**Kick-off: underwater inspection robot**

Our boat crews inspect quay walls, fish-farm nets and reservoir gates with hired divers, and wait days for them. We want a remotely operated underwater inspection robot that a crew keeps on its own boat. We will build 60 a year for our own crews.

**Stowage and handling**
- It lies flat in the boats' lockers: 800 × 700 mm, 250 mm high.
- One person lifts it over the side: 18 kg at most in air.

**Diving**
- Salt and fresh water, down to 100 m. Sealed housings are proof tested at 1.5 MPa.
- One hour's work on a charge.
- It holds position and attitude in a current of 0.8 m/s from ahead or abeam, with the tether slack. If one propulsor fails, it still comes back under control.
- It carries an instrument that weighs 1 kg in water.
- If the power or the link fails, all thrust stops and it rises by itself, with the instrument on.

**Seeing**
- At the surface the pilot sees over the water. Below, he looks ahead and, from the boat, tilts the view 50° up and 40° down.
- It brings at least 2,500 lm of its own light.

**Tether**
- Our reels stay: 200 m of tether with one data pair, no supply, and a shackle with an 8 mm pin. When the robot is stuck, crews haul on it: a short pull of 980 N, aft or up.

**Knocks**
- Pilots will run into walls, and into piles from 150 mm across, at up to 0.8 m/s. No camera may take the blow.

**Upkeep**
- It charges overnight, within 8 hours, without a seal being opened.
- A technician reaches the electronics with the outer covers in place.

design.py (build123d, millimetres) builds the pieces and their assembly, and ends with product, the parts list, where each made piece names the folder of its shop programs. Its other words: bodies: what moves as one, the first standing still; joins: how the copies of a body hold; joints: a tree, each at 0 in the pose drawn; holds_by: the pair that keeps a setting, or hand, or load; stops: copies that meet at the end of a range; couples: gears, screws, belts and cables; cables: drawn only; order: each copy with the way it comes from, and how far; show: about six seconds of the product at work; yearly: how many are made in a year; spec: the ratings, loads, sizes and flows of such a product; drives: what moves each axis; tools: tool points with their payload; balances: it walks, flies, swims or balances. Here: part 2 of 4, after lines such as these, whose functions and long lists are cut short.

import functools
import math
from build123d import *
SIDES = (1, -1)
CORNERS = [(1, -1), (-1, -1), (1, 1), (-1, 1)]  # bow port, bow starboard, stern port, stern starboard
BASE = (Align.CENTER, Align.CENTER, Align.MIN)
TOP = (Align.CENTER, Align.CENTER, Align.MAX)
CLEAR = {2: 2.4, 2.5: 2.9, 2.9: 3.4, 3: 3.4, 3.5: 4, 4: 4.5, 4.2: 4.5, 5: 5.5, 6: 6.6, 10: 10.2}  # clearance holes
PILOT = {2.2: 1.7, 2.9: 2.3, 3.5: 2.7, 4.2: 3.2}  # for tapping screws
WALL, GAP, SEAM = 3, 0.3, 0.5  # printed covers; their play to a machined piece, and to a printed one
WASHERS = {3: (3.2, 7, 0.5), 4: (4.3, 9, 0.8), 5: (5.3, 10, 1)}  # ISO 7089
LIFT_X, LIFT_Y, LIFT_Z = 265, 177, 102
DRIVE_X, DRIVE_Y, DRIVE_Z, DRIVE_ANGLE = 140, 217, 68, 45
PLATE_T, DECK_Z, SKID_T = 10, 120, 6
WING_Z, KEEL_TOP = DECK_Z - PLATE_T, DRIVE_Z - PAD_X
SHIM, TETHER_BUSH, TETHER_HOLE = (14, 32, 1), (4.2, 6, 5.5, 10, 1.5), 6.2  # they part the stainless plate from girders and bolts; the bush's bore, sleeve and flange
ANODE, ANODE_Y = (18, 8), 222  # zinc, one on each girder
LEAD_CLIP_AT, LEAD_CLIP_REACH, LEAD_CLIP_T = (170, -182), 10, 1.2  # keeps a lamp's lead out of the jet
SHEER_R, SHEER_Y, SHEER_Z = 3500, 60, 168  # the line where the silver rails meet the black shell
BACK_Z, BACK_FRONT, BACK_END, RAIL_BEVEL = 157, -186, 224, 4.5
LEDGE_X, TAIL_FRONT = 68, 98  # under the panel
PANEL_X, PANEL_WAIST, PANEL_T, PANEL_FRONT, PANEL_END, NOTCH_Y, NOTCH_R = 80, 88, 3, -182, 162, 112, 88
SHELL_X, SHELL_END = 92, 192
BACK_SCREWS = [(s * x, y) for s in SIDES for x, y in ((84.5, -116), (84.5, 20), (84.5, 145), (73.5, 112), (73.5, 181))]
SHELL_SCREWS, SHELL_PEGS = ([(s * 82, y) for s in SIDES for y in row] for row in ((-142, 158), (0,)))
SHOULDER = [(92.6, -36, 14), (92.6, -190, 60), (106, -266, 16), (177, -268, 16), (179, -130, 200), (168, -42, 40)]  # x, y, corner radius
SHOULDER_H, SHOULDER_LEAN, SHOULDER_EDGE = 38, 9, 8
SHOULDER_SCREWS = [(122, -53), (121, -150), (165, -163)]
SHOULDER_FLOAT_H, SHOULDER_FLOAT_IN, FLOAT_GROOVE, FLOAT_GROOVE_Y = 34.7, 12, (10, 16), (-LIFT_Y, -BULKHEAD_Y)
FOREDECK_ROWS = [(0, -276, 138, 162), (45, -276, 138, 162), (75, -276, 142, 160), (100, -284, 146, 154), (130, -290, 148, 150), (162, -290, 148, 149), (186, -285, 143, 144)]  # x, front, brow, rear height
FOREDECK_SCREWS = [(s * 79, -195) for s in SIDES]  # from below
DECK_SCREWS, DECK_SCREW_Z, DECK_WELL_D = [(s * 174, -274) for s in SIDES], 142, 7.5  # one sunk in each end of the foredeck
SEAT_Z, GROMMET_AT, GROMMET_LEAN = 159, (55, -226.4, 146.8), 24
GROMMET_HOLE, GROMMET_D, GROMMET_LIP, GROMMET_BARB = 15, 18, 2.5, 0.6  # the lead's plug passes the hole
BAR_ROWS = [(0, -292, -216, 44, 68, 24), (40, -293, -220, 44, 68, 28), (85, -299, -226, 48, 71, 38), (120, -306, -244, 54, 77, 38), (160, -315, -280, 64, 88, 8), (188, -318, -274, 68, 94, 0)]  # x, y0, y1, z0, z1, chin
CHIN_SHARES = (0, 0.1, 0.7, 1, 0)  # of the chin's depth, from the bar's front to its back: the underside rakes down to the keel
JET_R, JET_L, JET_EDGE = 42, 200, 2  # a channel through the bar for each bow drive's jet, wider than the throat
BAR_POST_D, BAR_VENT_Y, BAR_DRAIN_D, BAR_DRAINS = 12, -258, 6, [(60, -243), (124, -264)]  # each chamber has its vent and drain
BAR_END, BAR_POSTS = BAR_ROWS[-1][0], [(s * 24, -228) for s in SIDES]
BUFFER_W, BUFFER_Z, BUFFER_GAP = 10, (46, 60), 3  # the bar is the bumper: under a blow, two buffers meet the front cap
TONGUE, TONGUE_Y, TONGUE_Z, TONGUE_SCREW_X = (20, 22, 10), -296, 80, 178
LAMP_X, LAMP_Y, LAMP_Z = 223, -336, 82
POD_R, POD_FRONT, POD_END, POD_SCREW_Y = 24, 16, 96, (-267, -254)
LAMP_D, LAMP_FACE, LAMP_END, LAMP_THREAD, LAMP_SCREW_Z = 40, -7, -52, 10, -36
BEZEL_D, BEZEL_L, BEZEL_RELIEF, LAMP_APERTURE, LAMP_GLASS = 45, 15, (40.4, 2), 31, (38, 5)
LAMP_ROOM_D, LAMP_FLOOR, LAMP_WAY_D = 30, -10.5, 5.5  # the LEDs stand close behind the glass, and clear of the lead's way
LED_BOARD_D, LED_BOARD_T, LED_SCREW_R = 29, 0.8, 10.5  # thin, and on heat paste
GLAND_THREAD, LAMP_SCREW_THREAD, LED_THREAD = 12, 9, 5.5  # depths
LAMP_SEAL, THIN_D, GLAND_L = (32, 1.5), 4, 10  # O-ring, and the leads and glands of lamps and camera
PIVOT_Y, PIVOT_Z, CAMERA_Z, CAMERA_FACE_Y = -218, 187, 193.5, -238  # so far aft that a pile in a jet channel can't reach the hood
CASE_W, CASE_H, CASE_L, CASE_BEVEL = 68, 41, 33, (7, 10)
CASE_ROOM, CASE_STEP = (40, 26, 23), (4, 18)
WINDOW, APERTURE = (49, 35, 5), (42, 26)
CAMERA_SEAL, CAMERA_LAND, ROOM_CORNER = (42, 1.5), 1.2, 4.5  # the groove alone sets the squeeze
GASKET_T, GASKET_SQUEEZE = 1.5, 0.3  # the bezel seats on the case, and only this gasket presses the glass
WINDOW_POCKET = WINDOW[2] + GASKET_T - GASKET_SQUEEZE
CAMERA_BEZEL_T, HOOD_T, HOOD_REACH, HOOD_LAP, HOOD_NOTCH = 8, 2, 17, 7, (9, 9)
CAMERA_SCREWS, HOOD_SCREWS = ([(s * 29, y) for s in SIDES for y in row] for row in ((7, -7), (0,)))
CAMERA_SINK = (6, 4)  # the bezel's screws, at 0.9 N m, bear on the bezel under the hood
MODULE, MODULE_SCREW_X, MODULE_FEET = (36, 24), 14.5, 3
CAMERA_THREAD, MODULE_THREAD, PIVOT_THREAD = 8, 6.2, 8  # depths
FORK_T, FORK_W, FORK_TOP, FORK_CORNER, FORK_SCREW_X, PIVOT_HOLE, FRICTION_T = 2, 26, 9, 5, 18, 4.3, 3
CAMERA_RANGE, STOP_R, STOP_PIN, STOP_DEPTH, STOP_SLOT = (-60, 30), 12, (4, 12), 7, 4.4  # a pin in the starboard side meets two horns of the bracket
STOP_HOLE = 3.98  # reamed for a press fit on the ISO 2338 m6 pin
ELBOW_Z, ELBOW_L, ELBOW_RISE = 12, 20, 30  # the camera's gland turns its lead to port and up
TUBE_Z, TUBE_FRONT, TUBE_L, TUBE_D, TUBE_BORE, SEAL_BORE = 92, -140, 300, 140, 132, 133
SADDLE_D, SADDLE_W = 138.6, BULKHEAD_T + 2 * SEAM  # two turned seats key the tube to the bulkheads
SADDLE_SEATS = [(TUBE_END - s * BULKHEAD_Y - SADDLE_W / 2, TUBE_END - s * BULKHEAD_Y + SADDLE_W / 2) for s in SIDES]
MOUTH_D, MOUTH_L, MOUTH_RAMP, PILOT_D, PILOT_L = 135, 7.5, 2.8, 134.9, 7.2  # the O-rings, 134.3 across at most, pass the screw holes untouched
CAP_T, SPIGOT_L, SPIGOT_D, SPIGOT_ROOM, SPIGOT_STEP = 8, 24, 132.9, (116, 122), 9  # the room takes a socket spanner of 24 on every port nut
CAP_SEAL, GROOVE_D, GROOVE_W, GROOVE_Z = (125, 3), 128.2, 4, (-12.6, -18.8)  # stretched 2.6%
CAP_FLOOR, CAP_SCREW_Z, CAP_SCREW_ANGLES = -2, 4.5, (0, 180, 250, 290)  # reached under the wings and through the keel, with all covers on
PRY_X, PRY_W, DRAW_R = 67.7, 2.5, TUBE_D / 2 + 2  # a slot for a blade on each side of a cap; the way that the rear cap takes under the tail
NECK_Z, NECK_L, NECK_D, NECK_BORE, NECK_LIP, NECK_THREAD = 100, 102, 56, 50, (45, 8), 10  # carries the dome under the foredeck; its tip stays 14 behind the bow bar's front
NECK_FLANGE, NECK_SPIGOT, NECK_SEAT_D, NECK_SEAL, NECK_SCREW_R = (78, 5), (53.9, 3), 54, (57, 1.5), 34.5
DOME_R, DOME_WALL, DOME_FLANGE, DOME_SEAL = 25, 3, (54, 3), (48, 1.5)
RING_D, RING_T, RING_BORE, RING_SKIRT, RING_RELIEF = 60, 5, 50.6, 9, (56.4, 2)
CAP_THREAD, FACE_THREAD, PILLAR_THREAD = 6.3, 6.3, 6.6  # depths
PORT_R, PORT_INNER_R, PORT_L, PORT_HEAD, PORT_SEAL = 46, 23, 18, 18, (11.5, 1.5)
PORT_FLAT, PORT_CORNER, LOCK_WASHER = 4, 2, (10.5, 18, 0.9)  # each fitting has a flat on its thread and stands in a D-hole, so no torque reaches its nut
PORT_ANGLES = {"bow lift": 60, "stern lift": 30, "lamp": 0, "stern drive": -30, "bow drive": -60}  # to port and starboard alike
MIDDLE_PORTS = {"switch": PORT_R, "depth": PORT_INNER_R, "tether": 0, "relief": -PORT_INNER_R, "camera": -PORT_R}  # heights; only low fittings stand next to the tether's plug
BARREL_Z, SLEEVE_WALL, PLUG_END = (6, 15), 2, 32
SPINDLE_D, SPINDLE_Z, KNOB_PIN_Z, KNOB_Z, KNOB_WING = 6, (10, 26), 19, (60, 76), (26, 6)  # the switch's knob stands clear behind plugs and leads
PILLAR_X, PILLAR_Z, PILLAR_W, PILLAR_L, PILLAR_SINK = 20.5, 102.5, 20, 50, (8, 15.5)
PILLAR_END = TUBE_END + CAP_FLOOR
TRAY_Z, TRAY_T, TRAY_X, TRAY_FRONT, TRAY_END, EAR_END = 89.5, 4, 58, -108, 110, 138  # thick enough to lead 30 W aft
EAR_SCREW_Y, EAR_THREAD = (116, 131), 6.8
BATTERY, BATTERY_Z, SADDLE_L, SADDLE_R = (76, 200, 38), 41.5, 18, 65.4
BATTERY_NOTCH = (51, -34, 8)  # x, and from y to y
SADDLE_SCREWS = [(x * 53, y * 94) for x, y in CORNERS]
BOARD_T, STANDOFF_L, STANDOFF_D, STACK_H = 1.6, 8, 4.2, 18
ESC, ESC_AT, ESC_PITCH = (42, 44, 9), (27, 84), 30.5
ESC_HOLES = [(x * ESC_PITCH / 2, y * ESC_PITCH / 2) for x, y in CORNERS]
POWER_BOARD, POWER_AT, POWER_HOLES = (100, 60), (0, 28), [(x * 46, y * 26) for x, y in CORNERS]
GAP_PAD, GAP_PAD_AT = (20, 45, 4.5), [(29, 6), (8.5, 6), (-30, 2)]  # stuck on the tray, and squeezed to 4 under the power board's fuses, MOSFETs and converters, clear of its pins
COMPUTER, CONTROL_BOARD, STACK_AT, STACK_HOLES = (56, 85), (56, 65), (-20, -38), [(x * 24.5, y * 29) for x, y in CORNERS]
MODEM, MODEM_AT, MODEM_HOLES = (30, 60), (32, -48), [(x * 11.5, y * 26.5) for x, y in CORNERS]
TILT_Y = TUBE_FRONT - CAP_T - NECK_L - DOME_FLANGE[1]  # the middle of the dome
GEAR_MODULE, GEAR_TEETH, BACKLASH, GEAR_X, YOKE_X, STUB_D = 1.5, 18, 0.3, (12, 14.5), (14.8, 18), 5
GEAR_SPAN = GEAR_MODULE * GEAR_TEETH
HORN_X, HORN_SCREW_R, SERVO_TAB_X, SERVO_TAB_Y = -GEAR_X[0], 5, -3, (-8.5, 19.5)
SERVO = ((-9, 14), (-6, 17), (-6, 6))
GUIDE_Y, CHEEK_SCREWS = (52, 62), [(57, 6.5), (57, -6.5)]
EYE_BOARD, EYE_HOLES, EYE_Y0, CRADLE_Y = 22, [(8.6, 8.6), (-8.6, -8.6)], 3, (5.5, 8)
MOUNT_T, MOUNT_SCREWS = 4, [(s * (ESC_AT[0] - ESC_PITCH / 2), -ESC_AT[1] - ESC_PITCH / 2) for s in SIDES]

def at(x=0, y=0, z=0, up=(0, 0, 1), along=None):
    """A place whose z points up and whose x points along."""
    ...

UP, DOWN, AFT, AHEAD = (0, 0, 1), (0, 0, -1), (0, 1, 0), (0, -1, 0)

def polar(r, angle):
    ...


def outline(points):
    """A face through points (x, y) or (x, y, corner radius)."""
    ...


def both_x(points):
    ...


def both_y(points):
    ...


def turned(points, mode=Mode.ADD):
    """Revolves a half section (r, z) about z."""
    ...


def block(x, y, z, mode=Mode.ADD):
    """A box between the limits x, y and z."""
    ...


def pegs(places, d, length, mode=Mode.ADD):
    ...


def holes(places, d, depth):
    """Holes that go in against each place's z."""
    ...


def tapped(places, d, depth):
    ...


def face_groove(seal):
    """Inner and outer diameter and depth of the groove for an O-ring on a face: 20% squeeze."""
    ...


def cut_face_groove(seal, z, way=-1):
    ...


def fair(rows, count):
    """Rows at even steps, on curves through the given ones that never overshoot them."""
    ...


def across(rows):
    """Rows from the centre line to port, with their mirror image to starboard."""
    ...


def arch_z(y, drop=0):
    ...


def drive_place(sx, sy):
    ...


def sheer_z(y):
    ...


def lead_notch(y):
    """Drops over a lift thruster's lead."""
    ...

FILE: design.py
def make_upper_shell():
    """The black coaming between the wing plates and the rails."""
    plan = lambda inset: Plane.XY.offset(DECK_Z) * outline(both_x([(SHELL_X - inset, BACK_FRONT + inset, 6 - inset), (SHELL_X - inset, SHELL_END - inset, 6 - inset)]))
    with BuildPart() as shell:
        extrude(plan(0), BACK_Z - DECK_Z)
        extrude(plan(WALL), BACK_Z - DECK_Z, mode=Mode.SUBTRACT)
        extrude(Plane.XY.offset(BACK_Z - WALL) * outline(both_x([(SHELL_X - 1, BACK_FRONT + 5), (SHELL_X - 1, SHELL_END - 5)])), WALL)
        extrude(Plane.XY.offset(BACK_Z - WALL) * outline(both_x([(LEDGE_X, BACK_FRONT + WALL, 6), (LEDGE_X, SHELL_END - WALL, 6)])), WALL, mode=Mode.SUBTRACT)
        block((-PANEL_X, PANEL_X), (BACK_FRONT, BACK_FRONT + WALL), (BACK_Z, round(arch_z(BACK_FRONT), 1)))
        lip = Edge.make_three_point_arc(*((y, sheer_z(y) - SEAM) for y in (BACK_FRONT + 6, SHEER_Y, SHELL_END - 6)))
        lip = Face(Wire([lip, *Wire.make_polygon([lip @ 1, ((lip @ 1).X, BACK_Z), ((lip @ 0).X, BACK_Z), lip @ 0], close=False).edges()]))
        for s in SIDES:
            extrude(Plane.YZ.offset(s * SHELL_X) * lip, WALL, dir=(-s, 0, 0))
        for x, y in SHELL_SCREWS + SHELL_PEGS:
            block((x - math.copysign(4.5, x), math.copysign(SHELL_X - 1, x)), (y - 4.5, y + 4.5), (DECK_Z, DECK_Z + 13))
        holes([at(x, y, DECK_Z, DOWN) for x, y in SHELL_SCREWS], PILOT[3.5], 13)
        pegs([at(x, y, DECK_Z, DOWN) for x, y in SHELL_PEGS], CLEAR[3.5] - SEAM, 5)
        holes([(x, y, BACK_Z) for x, y in BACK_SCREWS], CLEAR[3.5], WALL)
        for y, half, top in ((BACK_FRONT, 36, NECK_Z + NECK_D / 2 + 4), (SHELL_END, 82, BACK_Z - 7)):  # arches for the camera neck and the leads
            extrude(Plane((0, y, 0), (1, 0, 0), AHEAD) * outline(both_x([(half, DECK_Z - 1), (half, top, 8)])), WALL + 1, both=True, mode=Mode.SUBTRACT)
        for s in SIDES:
            extrude(lead_notch(s * LIFT_Y), 100, both=True, mode=Mode.SUBTRACT)
        holes([at(0, BACK_FRONT, FOREDECK_ROWS[0][3] - WALL - 2, AHEAD)], 4, WALL)  # lets the air out from under the foredeck
        block((-45, 45), (SHELL_END - 10, SHELL_END + 1), (DECK_Z, BACK_Z + 1), Mode.SUBTRACT)  # the rear cap passes here
    return shell.part


def shoulder_plan(inset=0):
    return Plane.XY.offset(DECK_Z) * Face(outline(SHOULDER).outer_wire().offset_2d(-inset) if inset else outline(SHOULDER).outer_wire())


def shoulder_body(inset):
    with BuildPart() as body:
        extrude(shoulder_plan(inset), SHOULDER_H - inset, dir=UP, taper=SHOULDER_LEAN)
        fillet(body.edges().group_by(Axis.Z)[-1], SHOULDER_EDGE - inset)
    return body.part


@functools.cache
def make_shoulder_port():
    """At the port bow and, turned round, the starboard quarter."""
    with BuildPart() as shoulder:
        add(shoulder_body(0))
        add(shoulder_body(WALL), mode=Mode.SUBTRACT)
        pegs([(x, y, DECK_Z) for x, y in SHOULDER_SCREWS], 9, SHOULDER_H - 2.5)
        holes([at(x, y, DECK_Z, DOWN) for x, y in SHOULDER_SCREWS], PILOT[3.5], 13)
        extrude(lead_notch(-LIFT_Y), 200, dir=(1, 0, 0), mode=Mode.SUBTRACT)
        holes([at(SHOULDER[0][0] - 1, -80, DECK_Z + SHOULDER_H - 8, (-1, 0, 0))], 4, 12)  # air vent
    return shoulder.part


def make_shoulder_starboard():
    with BuildPart() as shoulder:
        add(mirror(make_shoulder_port(), Plane.YZ, mode=Mode.PRIVATE))
    return shoulder.part


def shoulder_float_plan():
    with BuildSketch() as plan:
        add(Pos(0, 0, -DECK_Z) * Face(shoulder_plan().outer_wire().offset_2d(-SHOULDER_FLOAT_IN)))
        with Locations(*SHOULDER_SCREWS):
            Circle(6.5, mode=Mode.SUBTRACT)
    return plan.sketch


@functools.cache
def make_shoulder_float_port():
    """Rigid closed-cell foam, bonded under the shoulder's roof and grooved for the thruster's lead and the wing's screws."""
    with BuildPart() as foam:
        extrude(shoulder_float_plan(), SHOULDER_FLOAT_H, dir=UP)
        for y in FLOAT_GROOVE_Y:
            block((80, 200), (y - FLOAT_GROOVE[0] / 2, y + FLOAT_GROOVE[0] / 2), (0, FLOAT_GROOVE[1]), Mode.SUBTRACT)
    return foam.part


def make_shoulder_float_starboard():
    with BuildPart() as foam:
        add(mirror(make_shoulder_float_port(), Plane.YZ, mode=Mode.PRIVATE))
    return foam.part


def foredeck_body(inset):
    """It runs on under the deck and behind the rear edge, where it is trimmed."""
    sections = []
    for x, front, brow, rear in fair(across(FOREDECK_ROWS), 19):
        front, brow, rear, foot = front + inset, brow - inset, rear - inset, DECK_Z - 4 - inset
        crown = Edge.make_spline([(x, front - 0.5, foot), (x, front + 6, brow - 8), (x, front + 20, brow - 0.5), (x, -232, brow + 0.2 * (rear - brow)), (x, -206, brow + 0.72 * (rear - brow)), (x, BACK_FRONT + 4 + inset, rear + 0.5)],
                                 parameters=[0, 20, 37, 68, 95, 120])
        sections.append(Wire([crown, *Wire.make_polygon([crown @ 1, (x, (crown @ 1).Y, foot), crown @ 0], close=False).edges()]))
    return Solid.make_loft(sections)


def foredeck_plan(inset):
    """What the shoulders leave of the bow, as a prism."""
    end, rear = FOREDECK_ROWS[-1][0] - 1 - inset, BACK_FRONT - SEAM + inset
    with BuildPart() as prism:
        extrude(Plane.XY.offset(DECK_Z - inset) * outline(both_x([(end, -300), (end, -256 - inset), (150, -256 - inset), (150, rear)])), 60)
        for side in (Plane.XY, Plane.XY.rotated((0, 180, 0))):
            extrude(side * Pos(0, 0, -DECK_Z) * shoulder_plan(-SEAM - inset), 200, both=True, mode=Mode.SUBTRACT)
    return prism.part


def grommet_place():
    c, s = polar(1, GROMMET_LEAN)
    return at(*GROMMET_AT, (0, -s, c))


def make_foredeck():
    with BuildPart() as room:
        add(foredeck_plan(WALL))
        pegs([(x, y, DECK_Z - 5) for x, y in FOREDECK_SCREWS], 10, 80, Mode.SUBTRACT)
        pegs([(x, y, DECK_Z - 5) for x, y in DECK_SCREWS], DECK_WELL_D + 4, 80, Mode.SUBTRACT)
        block((-FORK_SCREW_X - 7, FORK_SCREW_X + 7), (PIVOT_Y - 7, PIVOT_Y + 7), (SEAT_Z - 18, 200), Mode.SUBTRACT)
        add(foredeck_body(WALL), mode=Mode.INTERSECT)
    with BuildPart() as deck:
        add(foredeck_plan(0))
        add(foredeck_body(0), mode=Mode.INTERSECT)
        with BuildSketch(Plane.XY.offset(SEAT_Z)):
            with Locations((0, PIVOT_Y)):
                RectangleRounded(CASE_W + 14, FORK_W + 2, 4)
        extrude(amount=-20)
        add(room.part, mode=Mode.SUBTRACT)
        extrude(Plane((0, -264, 0), (1, 0, 0), AHEAD) * outline(both_x([(84, DECK_Z - 1), (66, DECK_Z + 7, 20)])), 30, mode=Mode.SUBTRACT)  # the dome looks out under this
        pegs([at(0, TILT_Y + DOME_FLANGE[1] + RING_SKIRT + 3, NECK_Z, AHEAD)], RING_D + 3, 55, Mode.SUBTRACT)  # room for the dome's ring
        holes([at(x, y, DECK_Z, DOWN) for x, y in FOREDECK_SCREWS], PILOT[3.5], 13)
        holes([(x, y, DECK_SCREW_Z) for x, y in DECK_SCREWS], CLEAR[3.5], DECK_SCREW_Z - DECK_Z)
        pegs([(x, y, DECK_SCREW_Z) for x, y in DECK_SCREWS], DECK_WELL_D, 10, Mode.SUBTRACT)
        holes([(s * FORK_SCREW_X, PIVOT_Y, SEAT_Z) for s in SIDES], PILOT[4.2], 14)
        pegs([grommet_place() * Pos(0, 0, -WALL - 2)], GROMMET_D + 4, WALL + 2)
        holes([grommet_place() * Pos(0, 0, -WALL)], GROMMET_D, 5)
        pegs([grommet_place()], GROMMET_D + 1, 5, Mode.SUBTRACT)
        holes([grommet_place()], GROMMET_HOLE, WALL)
    return deck.part


def bar_section(x, y0, y1, z0, z1, chin=0, inset=0):
    """A full oval across the bow bar; the chin draws its lower half down toward the back."""
    y, z, w, h = (y0 + y1) / 2, (z0 + z1) / 2, (y1 - y0) / 2 - inset, (z1 - z0) / 2 - inset
    half = lambda s, drop: Edge.make_spline([(x, y + s * u * w, z + s * v * h - k * drop) for (u, v), k in zip(((1, 0), (0.8, 0.74), (0, 1), (-0.8, 0.74), (-1, 0)), CHIN_SHARES)],
                                            [(0, 0, s * h), (0, 0, -s * h + drop)], parameters=[0, 0.8, 2, 3.2, 4], scale=False)
    return Face(Wire([half(1, 0), half(-1, max(chin - inset, 0))]))


def make_bow_bar():
    """Three flooded chambers; between them it passes under the bow drives' jets as a solid strap."""
    rows, socket = fair(across(BAR_ROWS), 21), BAR_END - TONGUE[0] - 1
    jets, floor = [drive_place(s, -1) for s in SIDES], DRIVE_Z - JET_R
    (low, high), stop = BUFFER_Z, TUBE_FRONT - CAP_T - BUFFER_GAP
    with BuildPart() as room:
        loft([bar_section(*row, WALL) for row in rows])
        block((4 - socket, socket - 4), (-400, 0), (floor, 100), Mode.INTERSECT)
        pegs(jets, 2 * (JET_R + WALL), JET_L, Mode.SUBTRACT)
        for x, y in BAR_POSTS:
            block((x - BAR_POST_D / 2, x + BAR_POST_D / 2), (y - BAR_POST_D / 2, 0), (0, 100), Mode.SUBTRACT)
    with BuildPart() as bar:
        loft([bar_section(*row) for row in rows])
        pegs(jets, 2 * JET_R, JET_L, Mode.SUBTRACT)
        fillet(bar.faces().filter_by(GeomType.CYLINDER).edges(), JET_EDGE)
        block((-BAR_END, BAR_END), (-400, 0), (0, KEEL_TOP), Mode.SUBTRACT)
        pegs([(x, y, KEEL_TOP) for x, y in BAR_POSTS], BAR_POST_D, 41)
        for x, y in BAR_POSTS:
            extrude(Plane.YZ.offset(x) * outline([(y, low - 18), (y + 28, low, 20), (stop, low, 2), (stop, high, 2), (y, high)]), BUFFER_W / 2, both=True)
        add(room.part, mode=Mode.SUBTRACT)
        holes([at(x, y, KEEL_TOP, DOWN) for x, y in BAR_POSTS], PILOT[4.2], 18)
        for s in SIDES:
            block((s * socket, s * (BAR_END + 1)), (TONGUE_Y - TONGUE[1] / 2 - SEAM, TONGUE_Y + TONGUE[1] / 2 + SEAM), (TONGUE_Z - TONGUE[2] / 2, TONGUE_Z + TONGUE[2] / 2 + SEAM), Mode.SUBTRACT)
        holes([(s * TONGUE_SCREW_X, TONGUE_Y, TONGUE_Z) for s in SIDES], CLEAR[3.5], 30)
        holes([(s * TONGUE_SCREW_X, TONGUE_Y, TONGUE_Z - TONGUE[2] / 2 - 4) for s in SIDES], 8, 30)
        x, y0, y1, _, top, _ = BAR_ROWS[-2]
        holes([(s * x, (y0 + y1) / 2, top + 2) for s in SIDES], 4, 2 * WALL + 2)  # air vents at the hollow's highest points
        holes([(0, BAR_VENT_Y, BAR_ROWS[0][4] + 2)], 4, 2 * WALL + 2)
        holes([(s * x, y, floor + 1) for s in SIDES for x, y in BAR_DRAINS], BAR_DRAIN_D, floor)  # drains
    return bar.part


@functools.cache
def make_lamp_pod_port():
    nose = at(LAMP_X, LAMP_Y, LAMP_Z, AHEAD)
    with BuildPart() as nacelle:
        turned([(0, -POD_FRONT), (POD_R, -POD_FRONT, 1.5), (POD_R, LAMP_END - 14, 60), (15, -POD_END, 3), (0, -POD_END)])
    with BuildPart() as pod:
        add(nose * nacelle.part)
        x, y0, y1, z0, z1, _ = BAR_ROWS[-1]
        loft([bar_section(x + SEAM, y0, y1, z0, z1), bar_section(x + 12, y0 + 1.5, y1 + 3, z0 + 1, z1 + 3), bar_section(LAMP_X - 8, y0 + 3, y1 + 8, z0 + 2, z1 + 8)])
        block((BAR_END - TONGUE[0], BAR_END + 2), (TONGUE_Y - TONGUE[1] / 2, TONGUE_Y + TONGUE[1] / 2), (TONGUE_Z - TONGUE[2] / 2, TONGUE_Z + TONGUE[2] / 2))
        with BuildSketch(Plane.XY.offset(WING_Z)):
            with Locations((LAMP_X, sum(POD_SCREW_Y) / 2 - 3)):
                SlotOverall(36, 16, 90)
        extrude(amount=LAMP_Z - WING_Z)
        pegs([(LAMP_X, LAMP_Y - LAMP_SCREW_Z, LAMP_Z - POD_R - 1)], 11, 6)
        holes([nose], LAMP_D + 2 * GAP, -LAMP_END)
        holes([nose], PORT_HEAD + 3, POD_END + 1)
        holes([at(LAMP_X, LAMP_Y - LAMP_SCREW_Z, LAMP_Z - POD_R - 1, DOWN)], CLEAR[4], 10)
        holes([(LAMP_X, y, WING_Z) for y in POD_SCREW_Y], PILOT[4.2], 14)
        holes([(TONGUE_SCREW_X, TONGUE_Y, TONGUE_Z + TONGUE[2] / 2)], PILOT[3.5], TONGUE[2])
    return pod.part


def make_lamp_pod_starboard():
    with BuildPart() as pod:
        add(mirror(make_lamp_pod_port(), Plane.YZ, mode=Mode.PRIVATE))
    return pod.part


# ---------------------------------------------------------------- top camera

def case_section(grow=0):
    w, h = CASE_W / 2 + grow, CASE_H / 2 + grow
    return outline(both_x([(w - CASE_BEVEL[0], -h, 4), (w, CASE_BEVEL[1] - h, 6), (w, h - CASE_BEVEL[1], 6), (w - CASE_BEVEL[0], h, 4)]))


def case_steps():
    """The recess in each upper corner of the case."""
    x, y = CASE_W / 2 - CASE_BEVEL[0], CASE_H / 2 - CASE_STEP[0] - 2
    return [outline([(s * x, y, 3.5), (s * (x + 20), y), (s * (x + 20), y + 20), (s * x, y + 20)]) for s in SIDES]


def pivot_holes():
    return [at(s * CASE_W / 2, PIVOT_Z - CAMERA_Z, CAMERA_FACE_Y - PIVOT_Y, (s, 0, 0)) for s in SIDES]


def stop_hole():
    """The stop pin stands upright over the pivot in the middle of the camera's range."""
    ahead, up = polar(STOP_R, 90 + sum(CAMERA_RANGE) / 2)
    return at(-CASE_W / 2, PIVOT_Z - CAMERA_Z + up, CAMERA_FACE_Y - PIVOT_Y + ahead, (-1, 0, 0))


def round_room(by):
    """The outline of the module's room, grown all round."""
    with BuildSketch() as plan:
        RectangleRounded(CASE_ROOM[0] + 2 * by, CASE_ROOM[1] + 2 * by, ROOM_CORNER + by)
    return plan.sketch


def camera_groove():
    """Inner and outer flank of the window's groove, from the room's edge, and its depth."""
    inner, outer, depth = face_groove(CAMERA_SEAL)
    return CAMERA_LAND, CAMERA_LAND + (outer - inner) / 2, depth


def make_camera_case():
    inner, outer, depth = camera_groove()
    groove, room = round_room(outer) - round_room(inner), round_room(0)
    with BuildPart() as case:
        extrude(case_section(), -CASE_L)
        for step in case_steps():
            extrude(Plane.XY.offset(-CASE_L) * step, CASE_STEP[1], mode=Mode.SUBTRACT)
        extrude(room, CASE_ROOM[2], dir=DOWN, mode=Mode.SUBTRACT)
        extrude(groove, depth, dir=DOWN, mode=Mode.SUBTRACT)
        tapped([(x, y, 0) for x, y in CAMERA_SCREWS], 3, CAMERA_THREAD)
        tapped([(s * MODULE_SCREW_X, 0, -CASE_ROOM[2]) for s in SIDES], 3, MODULE_THREAD)
        holes([(0, 0, 0)], 10, CASE_L)
        tapped(pivot_holes(), 4, PIVOT_THREAD)
        holes([stop_hole()], STOP_HOLE, STOP_DEPTH + 1)
    return case.part


def make_camera_bezel():
    with BuildPart() as bezel:
        extrude(case_section(), CAMERA_BEZEL_T)
        with BuildSketch():
            RectangleRounded(WINDOW[0] + 0.6, WINDOW[1] + 0.6, 6.3)
        extrude(amount=WINDOW_POCKET, mode=Mode.SUBTRACT)
        with BuildSketch():
            RectangleRounded(*APERTURE, 3.5)
        extrude(amount=CAMERA_BEZEL_T, mode=Mode.SUBTRACT)
        holes([(x, y, CAMERA_BEZEL_T) for x, y in CAMERA_SCREWS], CLEAR[3], CAMERA_BEZEL_T)
        holes([(x, y, CAMERA_BEZEL_T) for x, y in CAMERA_SCREWS], *CAMERA_SINK)
        holes([(x, y, CAMERA_BEZEL_T) for x, y in HOOD_SCREWS], 3, CAMERA_BEZEL_T)
    return bezel.part

def make_camera_hood():
    h = CASE_H / 2
    with BuildPart() as hood:
        extrude(Plane.XY.offset(-HOOD_LAP + 1) * case_section(GAP + HOOD_T), HOOD_LAP - 1 + HOOD_REACH)
        extrude(Plane.XY.offset(CAMERA_BEZEL_T) * case_section(GAP), -20, mode=Mode.SUBTRACT)
        extrude(Plane.XY.offset(CAMERA_BEZEL_T + HOOD_T) * case_section(GAP), 20, mode=Mode.SUBTRACT)
        extrude(Plane.YZ * outline([(-h - 5, -20), (-h + 0.5, -20), (-h + 0.5, CAMERA_BEZEL_T + HOOD_T + 1), (-h + 9, HOOD_REACH - 0.5, 8), (h - 4, HOOD_REACH - 0.5, 10), (h + 4, HOOD_REACH - 4), (h + 4, 30), (-h - 5, 30)]), 50, both=True, mode=Mode.SUBTRACT)
        with BuildSketch():
            RectangleRounded(APERTURE[0] + 3, APERTURE[1] + 3, 3)
        extrude(amount=20, mode=Mode.SUBTRACT)
        for s in SIDES:  # a notch parts the visor from each cheek
            extrude(Plane.YZ.offset(s * (CASE_W / 2 - CASE_BEVEL[0] + 1)) * outline([(h - HOOD_NOTCH[0], -20), (h - HOOD_NOTCH[0], HOOD_NOTCH[1] - HOOD_LAP, 3), (h + 5, HOOD_NOTCH[1] - HOOD_LAP + 2), (h + 5, -20)]), 20, dir=(s, 0, 0), mode=Mode.SUBTRACT)
        holes([(x, y, CAMERA_BEZEL_T + HOOD_T) for x, y in HOOD_SCREWS], CLEAR[3], HOOD_T)
    return hood.part


def make_camera_window():
    with BuildPart() as window:
        with BuildSketch():
            RectangleRounded(*WINDOW[:2], 6)
        extrude(amount=WINDOW[2])
    return window.part


def make_camera_gasket():
    """Soft rubber between glass and bezel, drawn as thick as it is cut."""
    with BuildPart() as gasket:
        with BuildSketch():
            RectangleRounded(*WINDOW[:2], 6)
            RectangleRounded(APERTURE[0] + 1, APERTURE[1] + 1, 4, mode=Mode.SUBTRACT)
        extrude(amount=GASKET_T)
    return gasket.part


def make_camera_seal():
    """A round O-ring as it lies in the window's groove."""
    path = round_room(CAMERA_LAND + CAMERA_SEAL[1] / 2).wire()
    with BuildPart() as seal:
        with BuildSketch(Plane(path @ 0, z_dir=path % 0)):
            Circle(CAMERA_SEAL[1] / 2)
        sweep(path=path)
    return seal.part


def stop_slot():
    """The stop pin's way over the starboard ear, about the pivot; y is up."""
    swing = CAMERA_RANGE[1] - CAMERA_RANGE[0] - 2 * math.degrees((STOP_SLOT - STOP_PIN[0]) / 2 / STOP_R)
    with BuildSketch() as slot:
        SlotArc(Edge.make_circle(STOP_R, Plane.XY, 90 - swing / 2, 90 + swing / 2), STOP_SLOT)
    return slot.sketch


def make_camera_bracket():
    t, x, pivot = FORK_T, CASE_W / 2 + FRICTION_T, PIVOT_Z - SEAT_Z
    top, slot = pivot + FORK_TOP, stop_slot()
    with BuildPart() as fork:
        extrude(Plane.XZ * outline([(x + t, top), (x + t, 0, 2 * t), (-x - t, 0, 2 * t), (-x - t, top), (-x, top), (-x, t, t), (x, t, t), (x, top)]), FORK_W / 2, both=True)
        fillet(fork.edges().filter_by(Axis.X).group_by(Axis.Z)[-1], FORK_CORNER)
        holes([at(s * (x + t), 0, pivot, (s, 0, 0)) for s in SIDES], PIVOT_HOLE, t)
        holes([(s * FORK_SCREW_X, 0, t) for s in SIDES], CLEAR[4.2], t)
        extrude(Plane((-x, 0, pivot), AFT, (1, 0, 0)) * slot, t, dir=(-1, 0, 0), mode=Mode.SUBTRACT)
    return fork.part


def make_camera_module():
    with BuildPart() as module:
        pegs([(s * MODULE_SCREW_X, 0, 0) for s in SIDES], 6, MODULE_FEET)
        with BuildSketch(Plane.XY.offset(MODULE_FEET)):
            RectangleRounded(*MODULE, 3)
        extrude(amount=BOARD_T)
        block((-8, 8), (-8, 8), (MODULE_FEET + BOARD_T, 11))
        turned([(0, 11), (7, 11), (7, 17), (8.5, 17), (8.5, 22.5), (6, 22.5), (5, 21), (0, 22.5)])
        holes([(s * MODULE_SCREW_X, 0, MODULE_FEET + BOARD_T) for s in SIDES], 3.2, 10)
    return module.part


# ---------------------------------------------------------------- lamps

def lamp_screw_hole():
    return at(0, -LAMP_D / 2, LAMP_SCREW_Z, (0, -1, 0))


def make_lamp_body():
    r = LAMP_D / 2
    with BuildPart() as body:
        turned([(LAMP_ROOM_D / 2, LAMP_FACE), (r - 0.7, LAMP_FACE), (r, LAMP_FACE - 0.7), (r, LAMP_END + 0.7), (r - 0.7, LAMP_END), (LAMP_WAY_D / 2, LAMP_END), (LAMP_WAY_D / 2, LAMP_FLOOR), (LAMP_ROOM_D / 2, LAMP_FLOOR)])
        cut_face_groove(LAMP_SEAL, LAMP_FACE)
        tapped([at(z=LAMP_END, up=DOWN)], 10, GLAND_THREAD)  # for the gland
        tapped([(s * LED_SCREW_R, 0, LAMP_FLOOR) for s in SIDES], 2, LED_THREAD)
        tapped([lamp_screw_hole()], 4, LAMP_SCREW_THREAD)
    return body.part


def make_lamp_bezel():
    r, relief, lip = BEZEL_D / 2, LAMP_FACE - BEZEL_RELIEF[1], LAMP_FACE + LAMP_GLASS[1]
    with BuildPart() as bezel:
        turned([(LAMP_APERTURE / 2, lip), (LAMP_APERTURE / 2, -1), (LAMP_APERTURE / 2 + 1, 0), (r - 1.5, 0), (r, -1.5), (r, -BEZEL_L), (LAMP_D / 2, -BEZEL_L), (LAMP_D / 2, relief), (BEZEL_RELIEF[0] / 2, relief),
                (BEZEL_RELIEF[0] / 2, LAMP_FACE + 0.5), (LAMP_D / 2 - 0.5, LAMP_FACE + 0.5), (LAMP_D / 2 - 0.5, lip)])
    return bezel.part


def make_lamp_glass():
    with BuildPart() as glass:
        Cylinder(LAMP_GLASS[0] / 2, LAMP_GLASS[1], align=BASE)
    return glass.part


def make_led_board():
    with BuildPart() as board:
        Cylinder(LED_BOARD_D / 2, LED_BOARD_T, align=BASE)
        holes([(s * LED_SCREW_R, 0, LED_BOARD_T) for s in SIDES], 2.2, LED_BOARD_T)
    return board.part


# ---------------------------------------------------------------- pressure housing

def radial_holes(z, d):
    return [at(*polar(d / 2, a), z, (*polar(1, a), 0)) for a in CAP_SCREW_ANGLES]


def make_tube():
    seat, mouth = SPIGOT_L + 1, SEAL_BORE / 2
    end = [(TUBE_D / 2, 0.5), (TUBE_D / 2 - 0.5, 0), (MOUTH_D / 2 + 0.3, 0), (MOUTH_D / 2, 0.5), (MOUTH_D / 2, MOUTH_L), (mouth, MOUTH_L + MOUTH_RAMP), (mouth, seat), (TUBE_BORE / 2, seat + 1)]
    with BuildPart() as tube:
        turned(end + [(r, TUBE_L - z) for r, z in reversed(end)])
        for z0, z1 in SADDLE_SEATS:
            turned([(SADDLE_D / 2, z0), (TUBE_D, z0), (TUBE_D, z1), (SADDLE_D / 2, z1)], Mode.SUBTRACT)
        holes(radial_holes(CAP_SCREW_Z, TUBE_D) + radial_holes(TUBE_L - CAP_SCREW_Z, TUBE_D), CLEAR[3], 5)
    return tube.part


def cap_blank():
    """Flange and spigot, with two O-ring grooves and two pry slots."""
    r, s = TUBE_D / 2, SPIGOT_D / 2
    turned([(0, CAP_T), (r - 1, CAP_T), (r, CAP_T - 1), (r, 0), (PILOT_D / 2, 0), (PILOT_D / 2, 0.8 - PILOT_L), (s, -PILOT_L), (s, 1.5 - SPIGOT_L), (s - 0.6, -SPIGOT_L),
            (SPIGOT_ROOM[1] / 2, -SPIGOT_L), (SPIGOT_ROOM[1] / 2, -SPIGOT_STEP), (SPIGOT_ROOM[0] / 2, -SPIGOT_STEP), (SPIGOT_ROOM[0] / 2, CAP_FLOOR), (0, CAP_FLOOR)])
    for z in GROOVE_Z:
        turned([(GROOVE_D / 2, z - GROOVE_W / 2), (r, z - GROOVE_W / 2), (r, z + GROOVE_W / 2), (GROOVE_D / 2, z + GROOVE_W / 2)], Mode.SUBTRACT)
    for side in SIDES:
        block((side * PRY_X, side * TUBE_D), (-r, r), (0, PRY_W), Mode.SUBTRACT)
    tapped(radial_holes(-CAP_SCREW_Z, PILOT_D), 3, CAP_THREAD)


NECK_SCREWS = [polar(NECK_SCREW_R, 60 * k) for k in range(6)]


def make_front_cap():
    up = NECK_Z - TUBE_Z
    with BuildPart() as cap:
        cap_blank()
        inner, outer, depth = face_groove(NECK_SEAL)
        with BuildSketch(Plane.XY.offset(CAP_T)):
            with Locations((0, up)):
                Circle(outer / 2)
                Circle(inner / 2, mode=Mode.SUBTRACT)
        extrude(amount=-depth, mode=Mode.SUBTRACT)
        holes([(0, up, CAP_T)], NECK_SEAT_D, CAP_T - CAP_FLOOR)
        tapped([(x, up + y, CAP_T) for x, y in NECK_SCREWS], 3, FACE_THREAD)
    return cap.part


def make_camera_neck():
    r, bore, lip, spigot, end = NECK_D / 2, NECK_BORE / 2, NECK_LIP[0] / 2, NECK_SPIGOT[0] / 2, -NECK_SPIGOT[1]
    with BuildPart() as neck:
        turned([(bore + 1, end), (spigot - 0.4, end), (spigot, end + 0.4), (spigot, 0), (NECK_FLANGE[0] / 2, 0), (NECK_FLANGE[0] / 2, NECK_FLANGE[1]), (r, NECK_FLANGE[1]), (r, NECK_L - 0.7), (r - 0.7, NECK_L),
                (lip, NECK_L), (lip, NECK_L - NECK_LIP[1]), (bore, NECK_L - NECK_LIP[1] - 2.5), (bore, end + 2.5)])
        cut_face_groove(DOME_SEAL, NECK_L)
        holes([(x, y, NECK_FLANGE[1]) for x, y in NECK_SCREWS], CLEAR[3], NECK_FLANGE[1])
    return neck.part


def port_centres():
    return [polar(PORT_R, b) for a in PORT_ANGLES.values() for b in (a, 180 - a)] + [(0, y) for y in MIDDLE_PORTS.values()]


def port_section(d):
    """The D of a fitting's M10 thread, grown to the diameter d; its flat is toward +y."""
    play = (d - 10) / 2
    with BuildSketch() as section:
        Circle(d / 2)
        with Locations((0, PORT_FLAT + play)):
            Rectangle(d, d, align=(Align.CENTER, Align.MIN), mode=Mode.SUBTRACT)
        fillet(section.vertices().group_by(Axis.Y)[-1], PORT_CORNER + play)
    return section.sketch


def make_rear_cap():
    port_hole = port_section(CLEAR[10])
    with BuildPart() as cap:
        cap_blank()
        with BuildSketch(Plane.XY.offset(CAP_T)):
            with Locations(*port_centres()):
                add(port_hole)
        extrude(amount=CAP_FLOOR - CAP_T, mode=Mode.SUBTRACT)
        tapped([at(s * PILLAR_X, PILLAR_Z - TUBE_Z, CAP_FLOOR, DOWN) for s in SIDES], 4, PILLAR_THREAD)
    return cap.part


def make_dome():
    with BuildPart() as dome:
        with Locations((0, 0, DOME_FLANGE[1])):
            Sphere(DOME_R, 0, 90, align=(Align.CENTER, Align.CENTER, Align.MIN))
        Cylinder(DOME_FLANGE[0] / 2, DOME_FLANGE[1], align=BASE)
        with Locations((0, 0, DOME_FLANGE[1])):
            Sphere(DOME_R - DOME_WALL, 0, 90, align=(Align.CENTER, Align.CENTER, Align.MIN), mode=Mode.SUBTRACT)
        Cylinder(DOME_R - DOME_WALL, DOME_FLANGE[1], align=BASE, mode=Mode.SUBTRACT)
    return dome.part


def make_dome_ring():
    """Screws on the neck and draws the dome's flange down on its O-ring; z = 0 is the neck's face."""
    r, minor, relief = RING_D / 2, NECK_D / 2 - 0.5, RING_RELIEF[0] / 2
    with BuildPart() as ring:
        turned([(RING_BORE / 2, DOME_FLANGE[1]), (RING_BORE / 2, RING_T), (r - 0.8, RING_T), (r, RING_T - 0.8), (r, -RING_SKIRT), (NECK_D / 2, -RING_SKIRT), (NECK_D / 2, -RING_RELIEF[1]), (relief, -RING_RELIEF[1]),
                (relief, 0.5), (minor, 0.5), (minor, DOME_FLANGE[1])])
    return ring.part


def make_port_fitting(bore=0, thread=PORT_L, crown="nut", barrel=0):
    """An M10 x 1.5 fitting with a face seal under its head. A gland, which has a bore, screws into its case; the others have a flat, and take a nut."""
    shank = Rot(0, 0, 180) * port_section(10)
    with BuildPart() as fitting:
        turned([(0, -thread), (4.2, -thread), (5, 0.8 - thread), (5, 0), (0, 0)])
        if not bore:
            extrude(shank, thread, dir=DOWN, mode=Mode.INTERSECT)
        turned([(0, 0), (PORT_HEAD / 2, 0), (PORT_HEAD / 2, 6, 0.8), (0, 6)])
        cut_face_groove(PORT_SEAL, 0, 1)
        if crown == "nut":
            pegs([(0, 0, 6)], 12, PORT_L - 6)
            with BuildSketch(Plane.XY.offset(9)):
                RegularPolygon(7, 6, major_radius=False)
            extrude(amount=7)
            holes([(0, 0, PORT_L)], bore, PORT_L + thread)
        elif crown == "elbow":
            turned([(0, 6), (6, 6), (6, ELBOW_Z + 6, 4), (0, ELBOW_Z + 6)])
            pegs([at(0, 0, ELBOW_Z, (1, 0, 0))], 9, ELBOW_L)
            with BuildSketch(Plane((ELBOW_L - 9, 0, ELBOW_Z), (0, 1, 0), (1, 0, 0))):
                RegularPolygon(5.5, 6, major_radius=False)
            extrude(amount=7)
            holes([(0, 0, ELBOW_Z + bore / 2)], bore + 1, ELBOW_Z + bore / 2 + thread)
            holes([at(ELBOW_L, 0, ELBOW_Z, (1, 0, 0))], bore, ELBOW_L)
        elif crown == "spindle":
            pegs([(0, 0, 6)], 15, SPINDLE_Z[0] - 6)
            pegs([(0, 0, 6)], SPINDLE_D, SPINDLE_Z[1] - 6)
            holes([at(0, SPINDLE_D, KNOB_PIN_Z, (0, 1, 0))], 2.4, 2 * SPINDLE_D)
        elif crown == "barrel":
            r, (low, high) = barrel / 2, BARREL_Z
            turned([(r - 2, low), (r, low), (r, high - 0.5), (r - 0.5, high), (r - 2, high)])
        elif crown == "socket":
            turned([(0, 6), (7, 6), (7, 12), (8.5, 12), (8.5, 28, 1), (6, 28), (6, 18), (0, 18)])
            pegs([(2 * x, 2 * y, 18) for x, y in CORNERS], 1.6, 7)
        elif crown == "valve":
            turned([(0, 6), (8, 6), (8, 12, 1), (0, 12)])
            holes([at(*polar(8, a), 9, (*polar(1, a), 0)) for a in range(0, 360, 60)], 3, 3)
        else:
            turned([(0, 6), (7, 6), (7, 11, 1), (2, 11), (2, 9), (0, 9)])
    return fitting.part


def make_plug(barrel, cable):
    """Moulded on its lead, with a locking sleeve."""
    r, (low, high) = barrel / 2, BARREL_Z
    with BuildPart() as plug:
        turned([(0, low + 1), (r - 2.1, low + 1), (r - 2.1, high), (r, high), (r, low + 1), (r + SLEEVE_WALL - 0.5, low + 1), (r + SLEEVE_WALL, low + 1.5), (r + SLEEVE_WALL, high + 4, 1),
                (r, high + 4), (r, high + 9), (cable / 2 + 1, PLUG_END), (0, PLUG_END)])
    return plug.part


def make_switch_knob():
    """A stalk and a wing, pinned to the switch's spindle by a screw."""
    (foot, top), (wing, end), hub = SPINDLE_Z, KNOB_Z, 7.5
    pin = at(0, hub - 1, KNOB_PIN_Z, (0, 1, 0))
    with BuildPart() as knob:
        turned([(0, foot + SEAM), (hub, foot + SEAM), (hub, top + 4), (6, top + 12), (6, wing - 5), (KNOB_WING[0] / 2, wing), (KNOB_WING[0] / 2, wing + 2), (0, wing + 2)])
        with BuildSketch(Plane.XY.offset(wing + 2)):
            SlotOverall(KNOB_WING[0] - 1, KNOB_WING[1])
        extrude(amount=end - wing - 2)
        holes([(0, 0, top + SEAM)], SPINDLE_D + GAP, top - foot + 1)
        pegs([pin], 5, 2, Mode.SUBTRACT)
        holes([pin], 2.4, hub)
        holes([pin], PILOT[2.2], 2 * hub)
    return knob.part


def pillar_holes():
    return [at(0, TRAY_Z - PILLAR_Z, PILLAR_END - y, (0, -1, 0)) for y in EAR_SCREW_Y]


def make_pillar():
    """Carries the tray, and its heat to the rear cap. z runs ahead from the cap, along its screw."""
    with BuildPart() as pillar:
        block((-PILLAR_W / 2, PILLAR_W / 2), (TRAY_Z - PILLAR_Z, TRAY_Z - PILLAR_Z + PILLAR_W), (0, PILLAR_L))
        holes([(0, 0, PILLAR_L)], CLEAR[4], PILLAR_L)
        holes([(0, 0, PILLAR_L)], *PILLAR_SINK)
        tapped(pillar_holes(), 3, EAR_THREAD)
    return pillar.part


# ---------------------------------------------------------------- tray

def spread(centre, offsets):
    return [(centre[0] + x, centre[1] + y) for x, y in offsets]


ESC_SCREWS = [p for s in SIDES for p in spread((s * ESC_AT[0], ESC_AT[1]), ESC_HOLES)]
EAR_SCREWS = [(s * PILLAR_X, y) for s in SIDES for y in EAR_SCREW_Y]
POWER_POSTS, STACK_POSTS, MODEM_POSTS = spread(POWER_AT, POWER_HOLES), spread(STACK_AT, STACK_HOLES), spread(MODEM_AT, MODEM_HOLES)


def tray_plan():
    x, y0, y1 = BATTERY_NOTCH
    inner, outer = PILLAR_X - PILLAR_W / 2, PILLAR_X + PILLAR_W / 2
    stern = both_x([(TRAY_X, TRAY_END, 4), (outer, TRAY_END, 3), (outer, EAR_END, 3), (inner, EAR_END, 3), (inner, TRAY_END, 3)])
    with BuildSketch() as plan:
        add(outline([(TRAY_X, TRAY_FRONT, 4), (TRAY_X, y0, 2), (x, y0, 2), (x, y1, 2), (TRAY_X, y1, 2), *stern, (-TRAY_X, TRAY_FRONT, 4)]))
        with Locations(*SADDLE_SCREWS, *EAR_SCREWS):
            Circle(CLEAR[3] / 2, mode=Mode.SUBTRACT)
        with Locations(*ESC_SCREWS, *MOUNT_SCREWS, *POWER_POSTS, *STACK_POSTS, *MODEM_POSTS):
            Circle(STANDOFF_D / 2, mode=Mode.SUBTRACT)
    return plan.sketch


def make_tray():
    """Takes the heat of the power board and the speed controllers; its two ears lie under the pillars, on heat paste."""
    with BuildPart() as tray:
        extrude(tray_plan(), TRAY_T, dir=UP)
    return tray.part


def make_battery_saddle():
    """Caps one end of the pack and slides on the tube's wall; z = 0 is the tube's axis."""
    end, top, low = BATTERY[1] / 2 + WALL, TRAY_Z - TRAY_T - TUBE_Z, BATTERY_Z - TUBE_Z
    with BuildPart() as saddle:
        pegs([at(0, end, 0, AHEAD)], 2 * SADDLE_R, SADDLE_L)
        block((-70, 70), (0, 120), (top, 70), Mode.SUBTRACT)
        block((-BATTERY[0] / 2 - GAP, BATTERY[0] / 2 + GAP), (0, end - WALL + GAP), (low, low + BATTERY[2] + GAP), Mode.SUBTRACT)
        block((-26, 26), (0, 120), (low + 6, low + BATTERY[2] - 6), Mode.SUBTRACT)
        holes([at(x, end, z, AFT) for x, z in ((0, -58), (50, -26), (-50, -26))], 9, SADDLE_L)  # air passes along the tube
        holes([(x, y, top) for x, y in SADDLE_SCREWS if y > 0], PILOT[2.9], 10)
        holes([(x, y, top) for x, y in ESC_SCREWS if y > ESC_AT[1]], 8, 3.5)
    return saddle.part


def make_battery():
    with BuildPart() as pack:
        Box(*BATTERY, align=BASE)
        fillet(pack.edges().filter_by(Axis.Y), 8)
        block((30, 52), (-84, -44), (14, 34))  # protection board
    return pack.part


def bare_board(size, centres, d, offset=0):
    with BuildSketch(mode=Mode.PRIVATE) as plan:
        with Locations((0, offset)):
            RectangleRounded(*size, 3)
        with Locations(*centres):
            Circle(d / 2, mode=Mode.SUBTRACT)
    extrude(plan.sketch, BOARD_T)


def make_power_board():
    with BuildPart() as board:
        bare_board(POWER_BOARD, POWER_HOLES, 3.2)
    return board.part


def make_gap_pad():
    with BuildPart() as pad:
        Box(*GAP_PAD, align=BASE)
    return pad.part


def make_control_board():
    with BuildPart() as board:
        bare_board(CONTROL_BOARD, STACK_HOLES, 2.7)
    return board.part


def make_computer():
    with BuildPart() as computer:
        bare_board(COMPUTER, STACK_HOLES, 2.7, -10)
        for x, w, h in ((19, 14, 15.5), (1, 14, 15.5), (-17.5, 16, 13.5)):  # two USB blocks and Ethernet
            block((x - w / 2, x + w / 2), (-54, -35), (BOARD_T, BOARD_T + h))
        block((-9, 9), (-6, 12), (BOARD_T, 9))  # processor under its heat sink
        block((-27, -22), (-25, 25), (BOARD_T, 10))  # pin header
    return computer.part


def make_modem():
    with BuildPart() as modem:
        bare_board(MODEM, MODEM_HOLES, 3.2)
        block((-8, 8), (-30, -10), (BOARD_T, 15))  # Ethernet
        block((-6, 6), (-5, 9), (BOARD_T, 4))
        block((-7.5, 7.5), (21, 29), (BOARD_T, 11))  # terminals for tether and supply
    return modem.part


def make_speed_controller():
    with BuildPart() as controller:
        with BuildSketch():
            RectangleRounded(*ESC[:2], 3)
        extrude(amount=ESC[2])
        with Locations((0, 0, ESC[2])):
            with GridLocations(4, 0, 6, 1):
                Box(2, 20, 2, align=TOP, mode=Mode.SUBTRACT)
        holes([(x, y, ESC[2]) for x, y in ESC_HOLES], 3.2, ESC[2])
    return controller.part


def make_servo_case():
    with BuildPart() as case:
        block(*SERVO)
        block((SERVO_TAB_X - 2, SERVO_TAB_X), (SERVO_TAB_Y[0] - 2.2, SERVO_TAB_Y[1] + 2.2), SERVO[2])
        holes([at(SERVO_TAB_X, y, 0, (1, 0, 0)) for y in SERVO_TAB_Y], 2.4, 2)
        holes([at(SERVO[0][0], 0, 0, (-1, 0, 0))], 4.9, 4)
    return case.part


def make_servo_horn():
    with BuildPart() as horn:
        pegs([at(HORN_X, 0, 0, (1, 0, 0))], 14, 2.8)
        pegs([at(HORN_X, 0, 0, (1, 0, 0))], 4.8, 6.9)
        holes([at(HORN_X, 0, s * HORN_SCREW_R, (-1, 0, 0)) for s in SIDES], 2, 2.8)
    return horn.part


def gear_plan(phase=0):
    """Involute teeth of 20 degrees, each thinner by half the backlash."""
    pitch, step = GEAR_SPAN / 2, 360 / GEAR_TEETH
    base, tip, root = pitch * math.cos(math.radians(20)), pitch + GEAR_MODULE, pitch - 1.25 * GEAR_MODULE
    roll = lambda r: math.degrees(math.tan(math.acos(base / r)) - math.acos(base / r))
    half = lambda r: step / 4 - math.degrees(BACKLASH / 4 / pitch) + roll(pitch) - roll(max(r, base))
    edges = []
    for k in range(GEAR_TEETH):
        on = lambda r, s, tooth=k: polar(r, phase + tooth * step + s * half(r))
        edges += [Edge.make_line(on(root, -1), on(base, -1)), Edge.make_three_point_arc(on(base, -1), on(pitch, -1), on(tip, -1)), Edge.make_line(on(tip, -1), on(tip, 1)),
                  Edge.make_three_point_arc(on(tip, 1), on(pitch, 1), on(base, 1)), Edge.make_line(on(base, 1), on(root, 1)), Edge.make_line(on(root, 1), on(root, -1, k + 1))]
    return Face(Wire(edges))


def yoke_arm(s):
    """One side of the yoke, with the bearing for a stub of the cradle."""
    extrude(Plane.YZ.offset(s * YOKE_X[0]) * outline(both_y([(-5.5, 5, 4), (16, 11, 10), (GUIDE_Y[1], 11)])), YOKE_X[1] - YOKE_X[0], dir=(s, 0, 0))
    holes([at(s * YOKE_X[1], 0, 0, (s, 0, 0))], STUB_D + GAP, YOKE_X[1] - YOKE_X[0])


def make_servo_mount():
    """A boom from the tray into the neck, where a disc guides it. Drawn about the tilt axis."""
    tray, foot, r, front = TRAY_Z - NECK_Z, MOUNT_SCREWS[0][1] - TILT_Y, NECK_BORE / 2 - GAP, GEAR_SPAN + SERVO_TAB_Y[0] - 3.2
    with BuildPart() as guide:
        turned([(0, GUIDE_Y[0]), (r - 1.5, GUIDE_Y[0]), (r, GUIDE_Y[0] + 3), (r, GUIDE_Y[1]), (0, GUIDE_Y[1])])
    with BuildPart() as mount:
        add(at(up=AFT) * guide.part)
        block((-30, -YOKE_X[0]), GUIDE_Y, (-30, 30), Mode.SUBTRACT)
        extrude(Plane.YZ * outline([(front, -10, 3), (GUIDE_Y[0], -10), (GUIDE_Y[1], tray), (foot + 5, tray), (foot + 5, tray + 8, 2), (GUIDE_Y[1], 10), (front, 10, 3)]), -SERVO_TAB_X, both=True)
        with BuildSketch(Plane.XY.offset(tray)):
            with Locations((0, foot)):
                RectangleRounded(2 * MOUNT_SCREWS[0][0] + 10, 12, 4)
        extrude(amount=MOUNT_T)
        yoke_arm(1)
        for s in SIDES:
            block((0, YOKE_X[0]), (GEAR_SPAN, GUIDE_Y[0]), (s * 7.5, s * 10))
        block((-10, 10), (GEAR_SPAN + SERVO[1][0] - GAP, GEAR_SPAN + SERVO[1][1] + GAP), (SERVO[2][0] - GAP, SERVO[2][1] + GAP), Mode.SUBTRACT)
        block((5, 12), (GUIDE_Y[0] - 4, GUIDE_Y[1]), (-3, 30), Mode.SUBTRACT)  # the leads of servo and camera drop in here
        holes([at(SERVO_TAB_X, GEAR_SPAN + y, 0, (-1, 0, 0)) for y in SERVO_TAB_Y], PILOT[2.2], -2 * SERVO_TAB_X)
        holes([at(-YOKE_X[0], y, z, (-1, 0, 0)) for y, z in CHEEK_SCREWS], PILOT[2.9], 9)
        holes([(x, foot, tray + MOUNT_T) for x, _ in MOUNT_SCREWS], CLEAR[3], MOUNT_T)
    return mount.part


def make_tilt_cheek():
    """The yoke's loose side. Drawn about the tilt axis."""
    with BuildPart() as cheek:
        yoke_arm(-1)
        holes([at(-YOKE_X[1], GEAR_SPAN, 0, (-1, 0, 0))], 2 * HORN_SCREW_R + 5.5, 4)  # the horn's screws turn in here
        holes([at(-YOKE_X[1], y, z, (-1, 0, 0)) for y, z in CHEEK_SCREWS], CLEAR[2.9], 4)
    return cheek.part


def make_servo_pinion():
    """Drawn about the servo's axis."""
    with BuildPart() as pinion:
        extrude(Plane.YZ.offset(HORN_X) * gear_plan(180 / GEAR_TEETH), GEAR_X[1] - GEAR_X[0], dir=(-1, 0, 0))
        holes([at(HORN_X, 0, s * HORN_SCREW_R, (1, 0, 0)) for s in SIDES], CLEAR[2], 3)
    return pinion.part


def make_camera_cradle():
    """Its starboard cheek is a gear. Drawn about the tilt axis."""
    thick, half = GEAR_X[1] - GEAR_X[0], EYE_BOARD / 2 + 0.4
    with BuildPart() as cradle:
        block((-half, half), CRADLE_Y, (-half, half))
        block((-GEAR_X[0], GEAR_X[0]), CRADLE_Y, (-6, 6))
        extrude(Plane.YZ.offset(-GEAR_X[0]) * gear_plan(), thick, dir=(-1, 0, 0))
        extrude(Plane.YZ.offset(GEAR_X[0]) * outline(both_y([(-6, 6, 5), (CRADLE_Y[1], 6)])), thick, dir=(1, 0, 0))
        pegs([at(s * GEAR_X[1], 0, 0, (s, 0, 0)) for s in SIDES], STUB_D, YOKE_X[1] - GEAR_X[1])
        pegs([at(x, EYE_Y0, z, AFT) for x, z in EYE_HOLES], 5.2, CRADLE_Y[0] - EYE_Y0)
        holes([at(x, EYE_Y0, z, AHEAD) for x, z in EYE_HOLES], PILOT[2.2], CRADLE_Y[1] - EYE_Y0)
        holes([at(0, CRADLE_Y[1], 0, AFT)], 9, 2.5)  # for the camera's lead
    return cradle.part


def make_dome_camera():
    with BuildPart() as camera:
        block((-EYE_BOARD / 2, EYE_BOARD / 2), (EYE_Y0 - BOARD_T, EYE_Y0), (-EYE_BOARD / 2, EYE_BOARD / 2))
        block((-6, 6), (-6, EYE_Y0 - BOARD_T), (-6, 6))
        pegs([at(0, -6, 0, AHEAD)], 14, 12)
        holes([at(x, EYE_Y0, z, AFT) for x, z in EYE_HOLES], 2.4, BOARD_T)
    return camera.part


# ---------------------------------------------------------------- standard parts

HEADS = {"ISO4762": {2: (3.8, 2), 2.5: (4.5, 2.5), 3: (5.5, 3), 4: (7, 4), 5: (8.5, 5)}, "ISO7380": {3: (5.7, 1.65), 4: (7.6, 2.2), 5: (9.5, 2.75)},
         "TAPPING": {2.2: (4.2, 1.8), 2.9: (5.5, 2.4), 3.5: (6.6, 2.9), 4.2: (8, 3.5)}, "ISO10642": {4: (8.96, 2.48)}}


def make_screw(name):
    kind, size = name.split()
    d, length = map(float, size.lstrip("M").split("x"))
    (head, high), r = HEADS[kind][d], d / 2
    tip = [(0, -length), (0.1 * d, -length), (r, 0.8 * d - length)] if kind == "TAPPING" else [(0, -length), (r - 0.12 * d, -length), (r, 0.12 * d - length)]
    crown = [(r, -high), (head / 2, 0), (0, 0)] if kind == "ISO10642" else [(r, 0), (head / 2, 0), (head / 2, high, 0.1 * high if kind == "ISO4762" else 0.8 * high), (0, high)]
    with BuildPart() as screw:
        turned(tip + crown)
        with BuildSketch(Plane.XY.offset(crown[-1][1])):
            RegularPolygon(0.3 * d, 6, major_radius=False)
        extrude(amount=-0.55 * high, mode=Mode.SUBTRACT)
    return screw.part


def make_ring(bore, outside, z0, z1):
    with BuildPart() as ring:
        turned([(bore / 2, z0), (outside / 2, z0), (outside / 2, z1), (bore / 2, z1)])
    return ring.part


def make_washer(d):
    bore, outside, thick = WASHERS[d]
    return make_ring(bore, outside, 0, thick)


def make_grommet():
    bore, neck, rim = THIN_D / 2, GROMMET_HOLE / 2, GROMMET_D / 2
    with BuildPart() as grommet:
        turned([(bore, GROMMET_LIP), (rim, GROMMET_LIP, 1.5), (rim, 0), (neck, 0), (neck, -WALL), (neck + GROMMET_BARB, -WALL), (neck - GROMMET_BARB, -WALL - GROMMET_LIP), (bore, -WALL - GROMMET_LIP)])
    return grommet.part


def make_tether_bush():
    bore, sleeve, length, flange, thick = TETHER_BUSH
    with BuildPart() as bush:
        turned([(bore / 2, -length), (sleeve / 2, -length), (sleeve / 2, 0), (flange / 2, 0), (flange / 2, thick), (bore / 2, thick)])
    return bush.part


def make_anode():
    with BuildPart() as anode:
        turned([(CLEAR[4] / 2, 0), (ANODE[0] / 2, 0), (ANODE[0] / 2, ANODE[1], 2), (CLEAR[4] / 2, ANODE[1])])
    return anode.part


def make_lead_clip():
    loop = at(LEAD_CLIP_REACH, 4.5, THIN_D / 2 + LEAD_CLIP_T, AHEAD)
    with BuildPart() as clip:
        block((-5, LEAD_CLIP_REACH + 1), (-4.5, 4.5), (0, LEAD_CLIP_T))
        pegs([loop], THIN_D + 2 * LEAD_CLIP_T - 0.2, 9)
        pegs([loop], THIN_D - 0.2, 9, Mode.SUBTRACT)
        pegs([(0, 0, 0)], CLEAR[4.2], LEAD_CLIP_T, Mode.SUBTRACT)
    return clip.part


def make_nut(d, flats, high, collar=0):
    with BuildPart() as nut:
        with BuildSketch():
            RegularPolygon(flats / 2, 6, major_radius=False)
        extrude(amount=high)
        Cylinder(flats / 2 - 0.2, high + collar, align=BASE)
        holes([(0, 0, high + collar)], d, high + collar)
    return nut.part


def make_spacer(d, flats, length, stud):
    """Hexagon spacer with a stud below and a tapped hole above."""
    with BuildPart() as spacer:
        with BuildSketch():
            RegularPolygon(flats / 2, 6, major_radius=False)
        extrude(amount=length)
        Cylinder(d / 2, stud, align=TOP)
        holes([(0, 0, length)], d, 3 * d)
    return spacer.part


def make_dowel(d, length):
    with BuildPart() as dowel:
        Cylinder(d / 2, length, align=BASE)
        chamfer(dowel.edges().filter_by(GeomType.CIRCLE), 0.4)
    return dowel.part
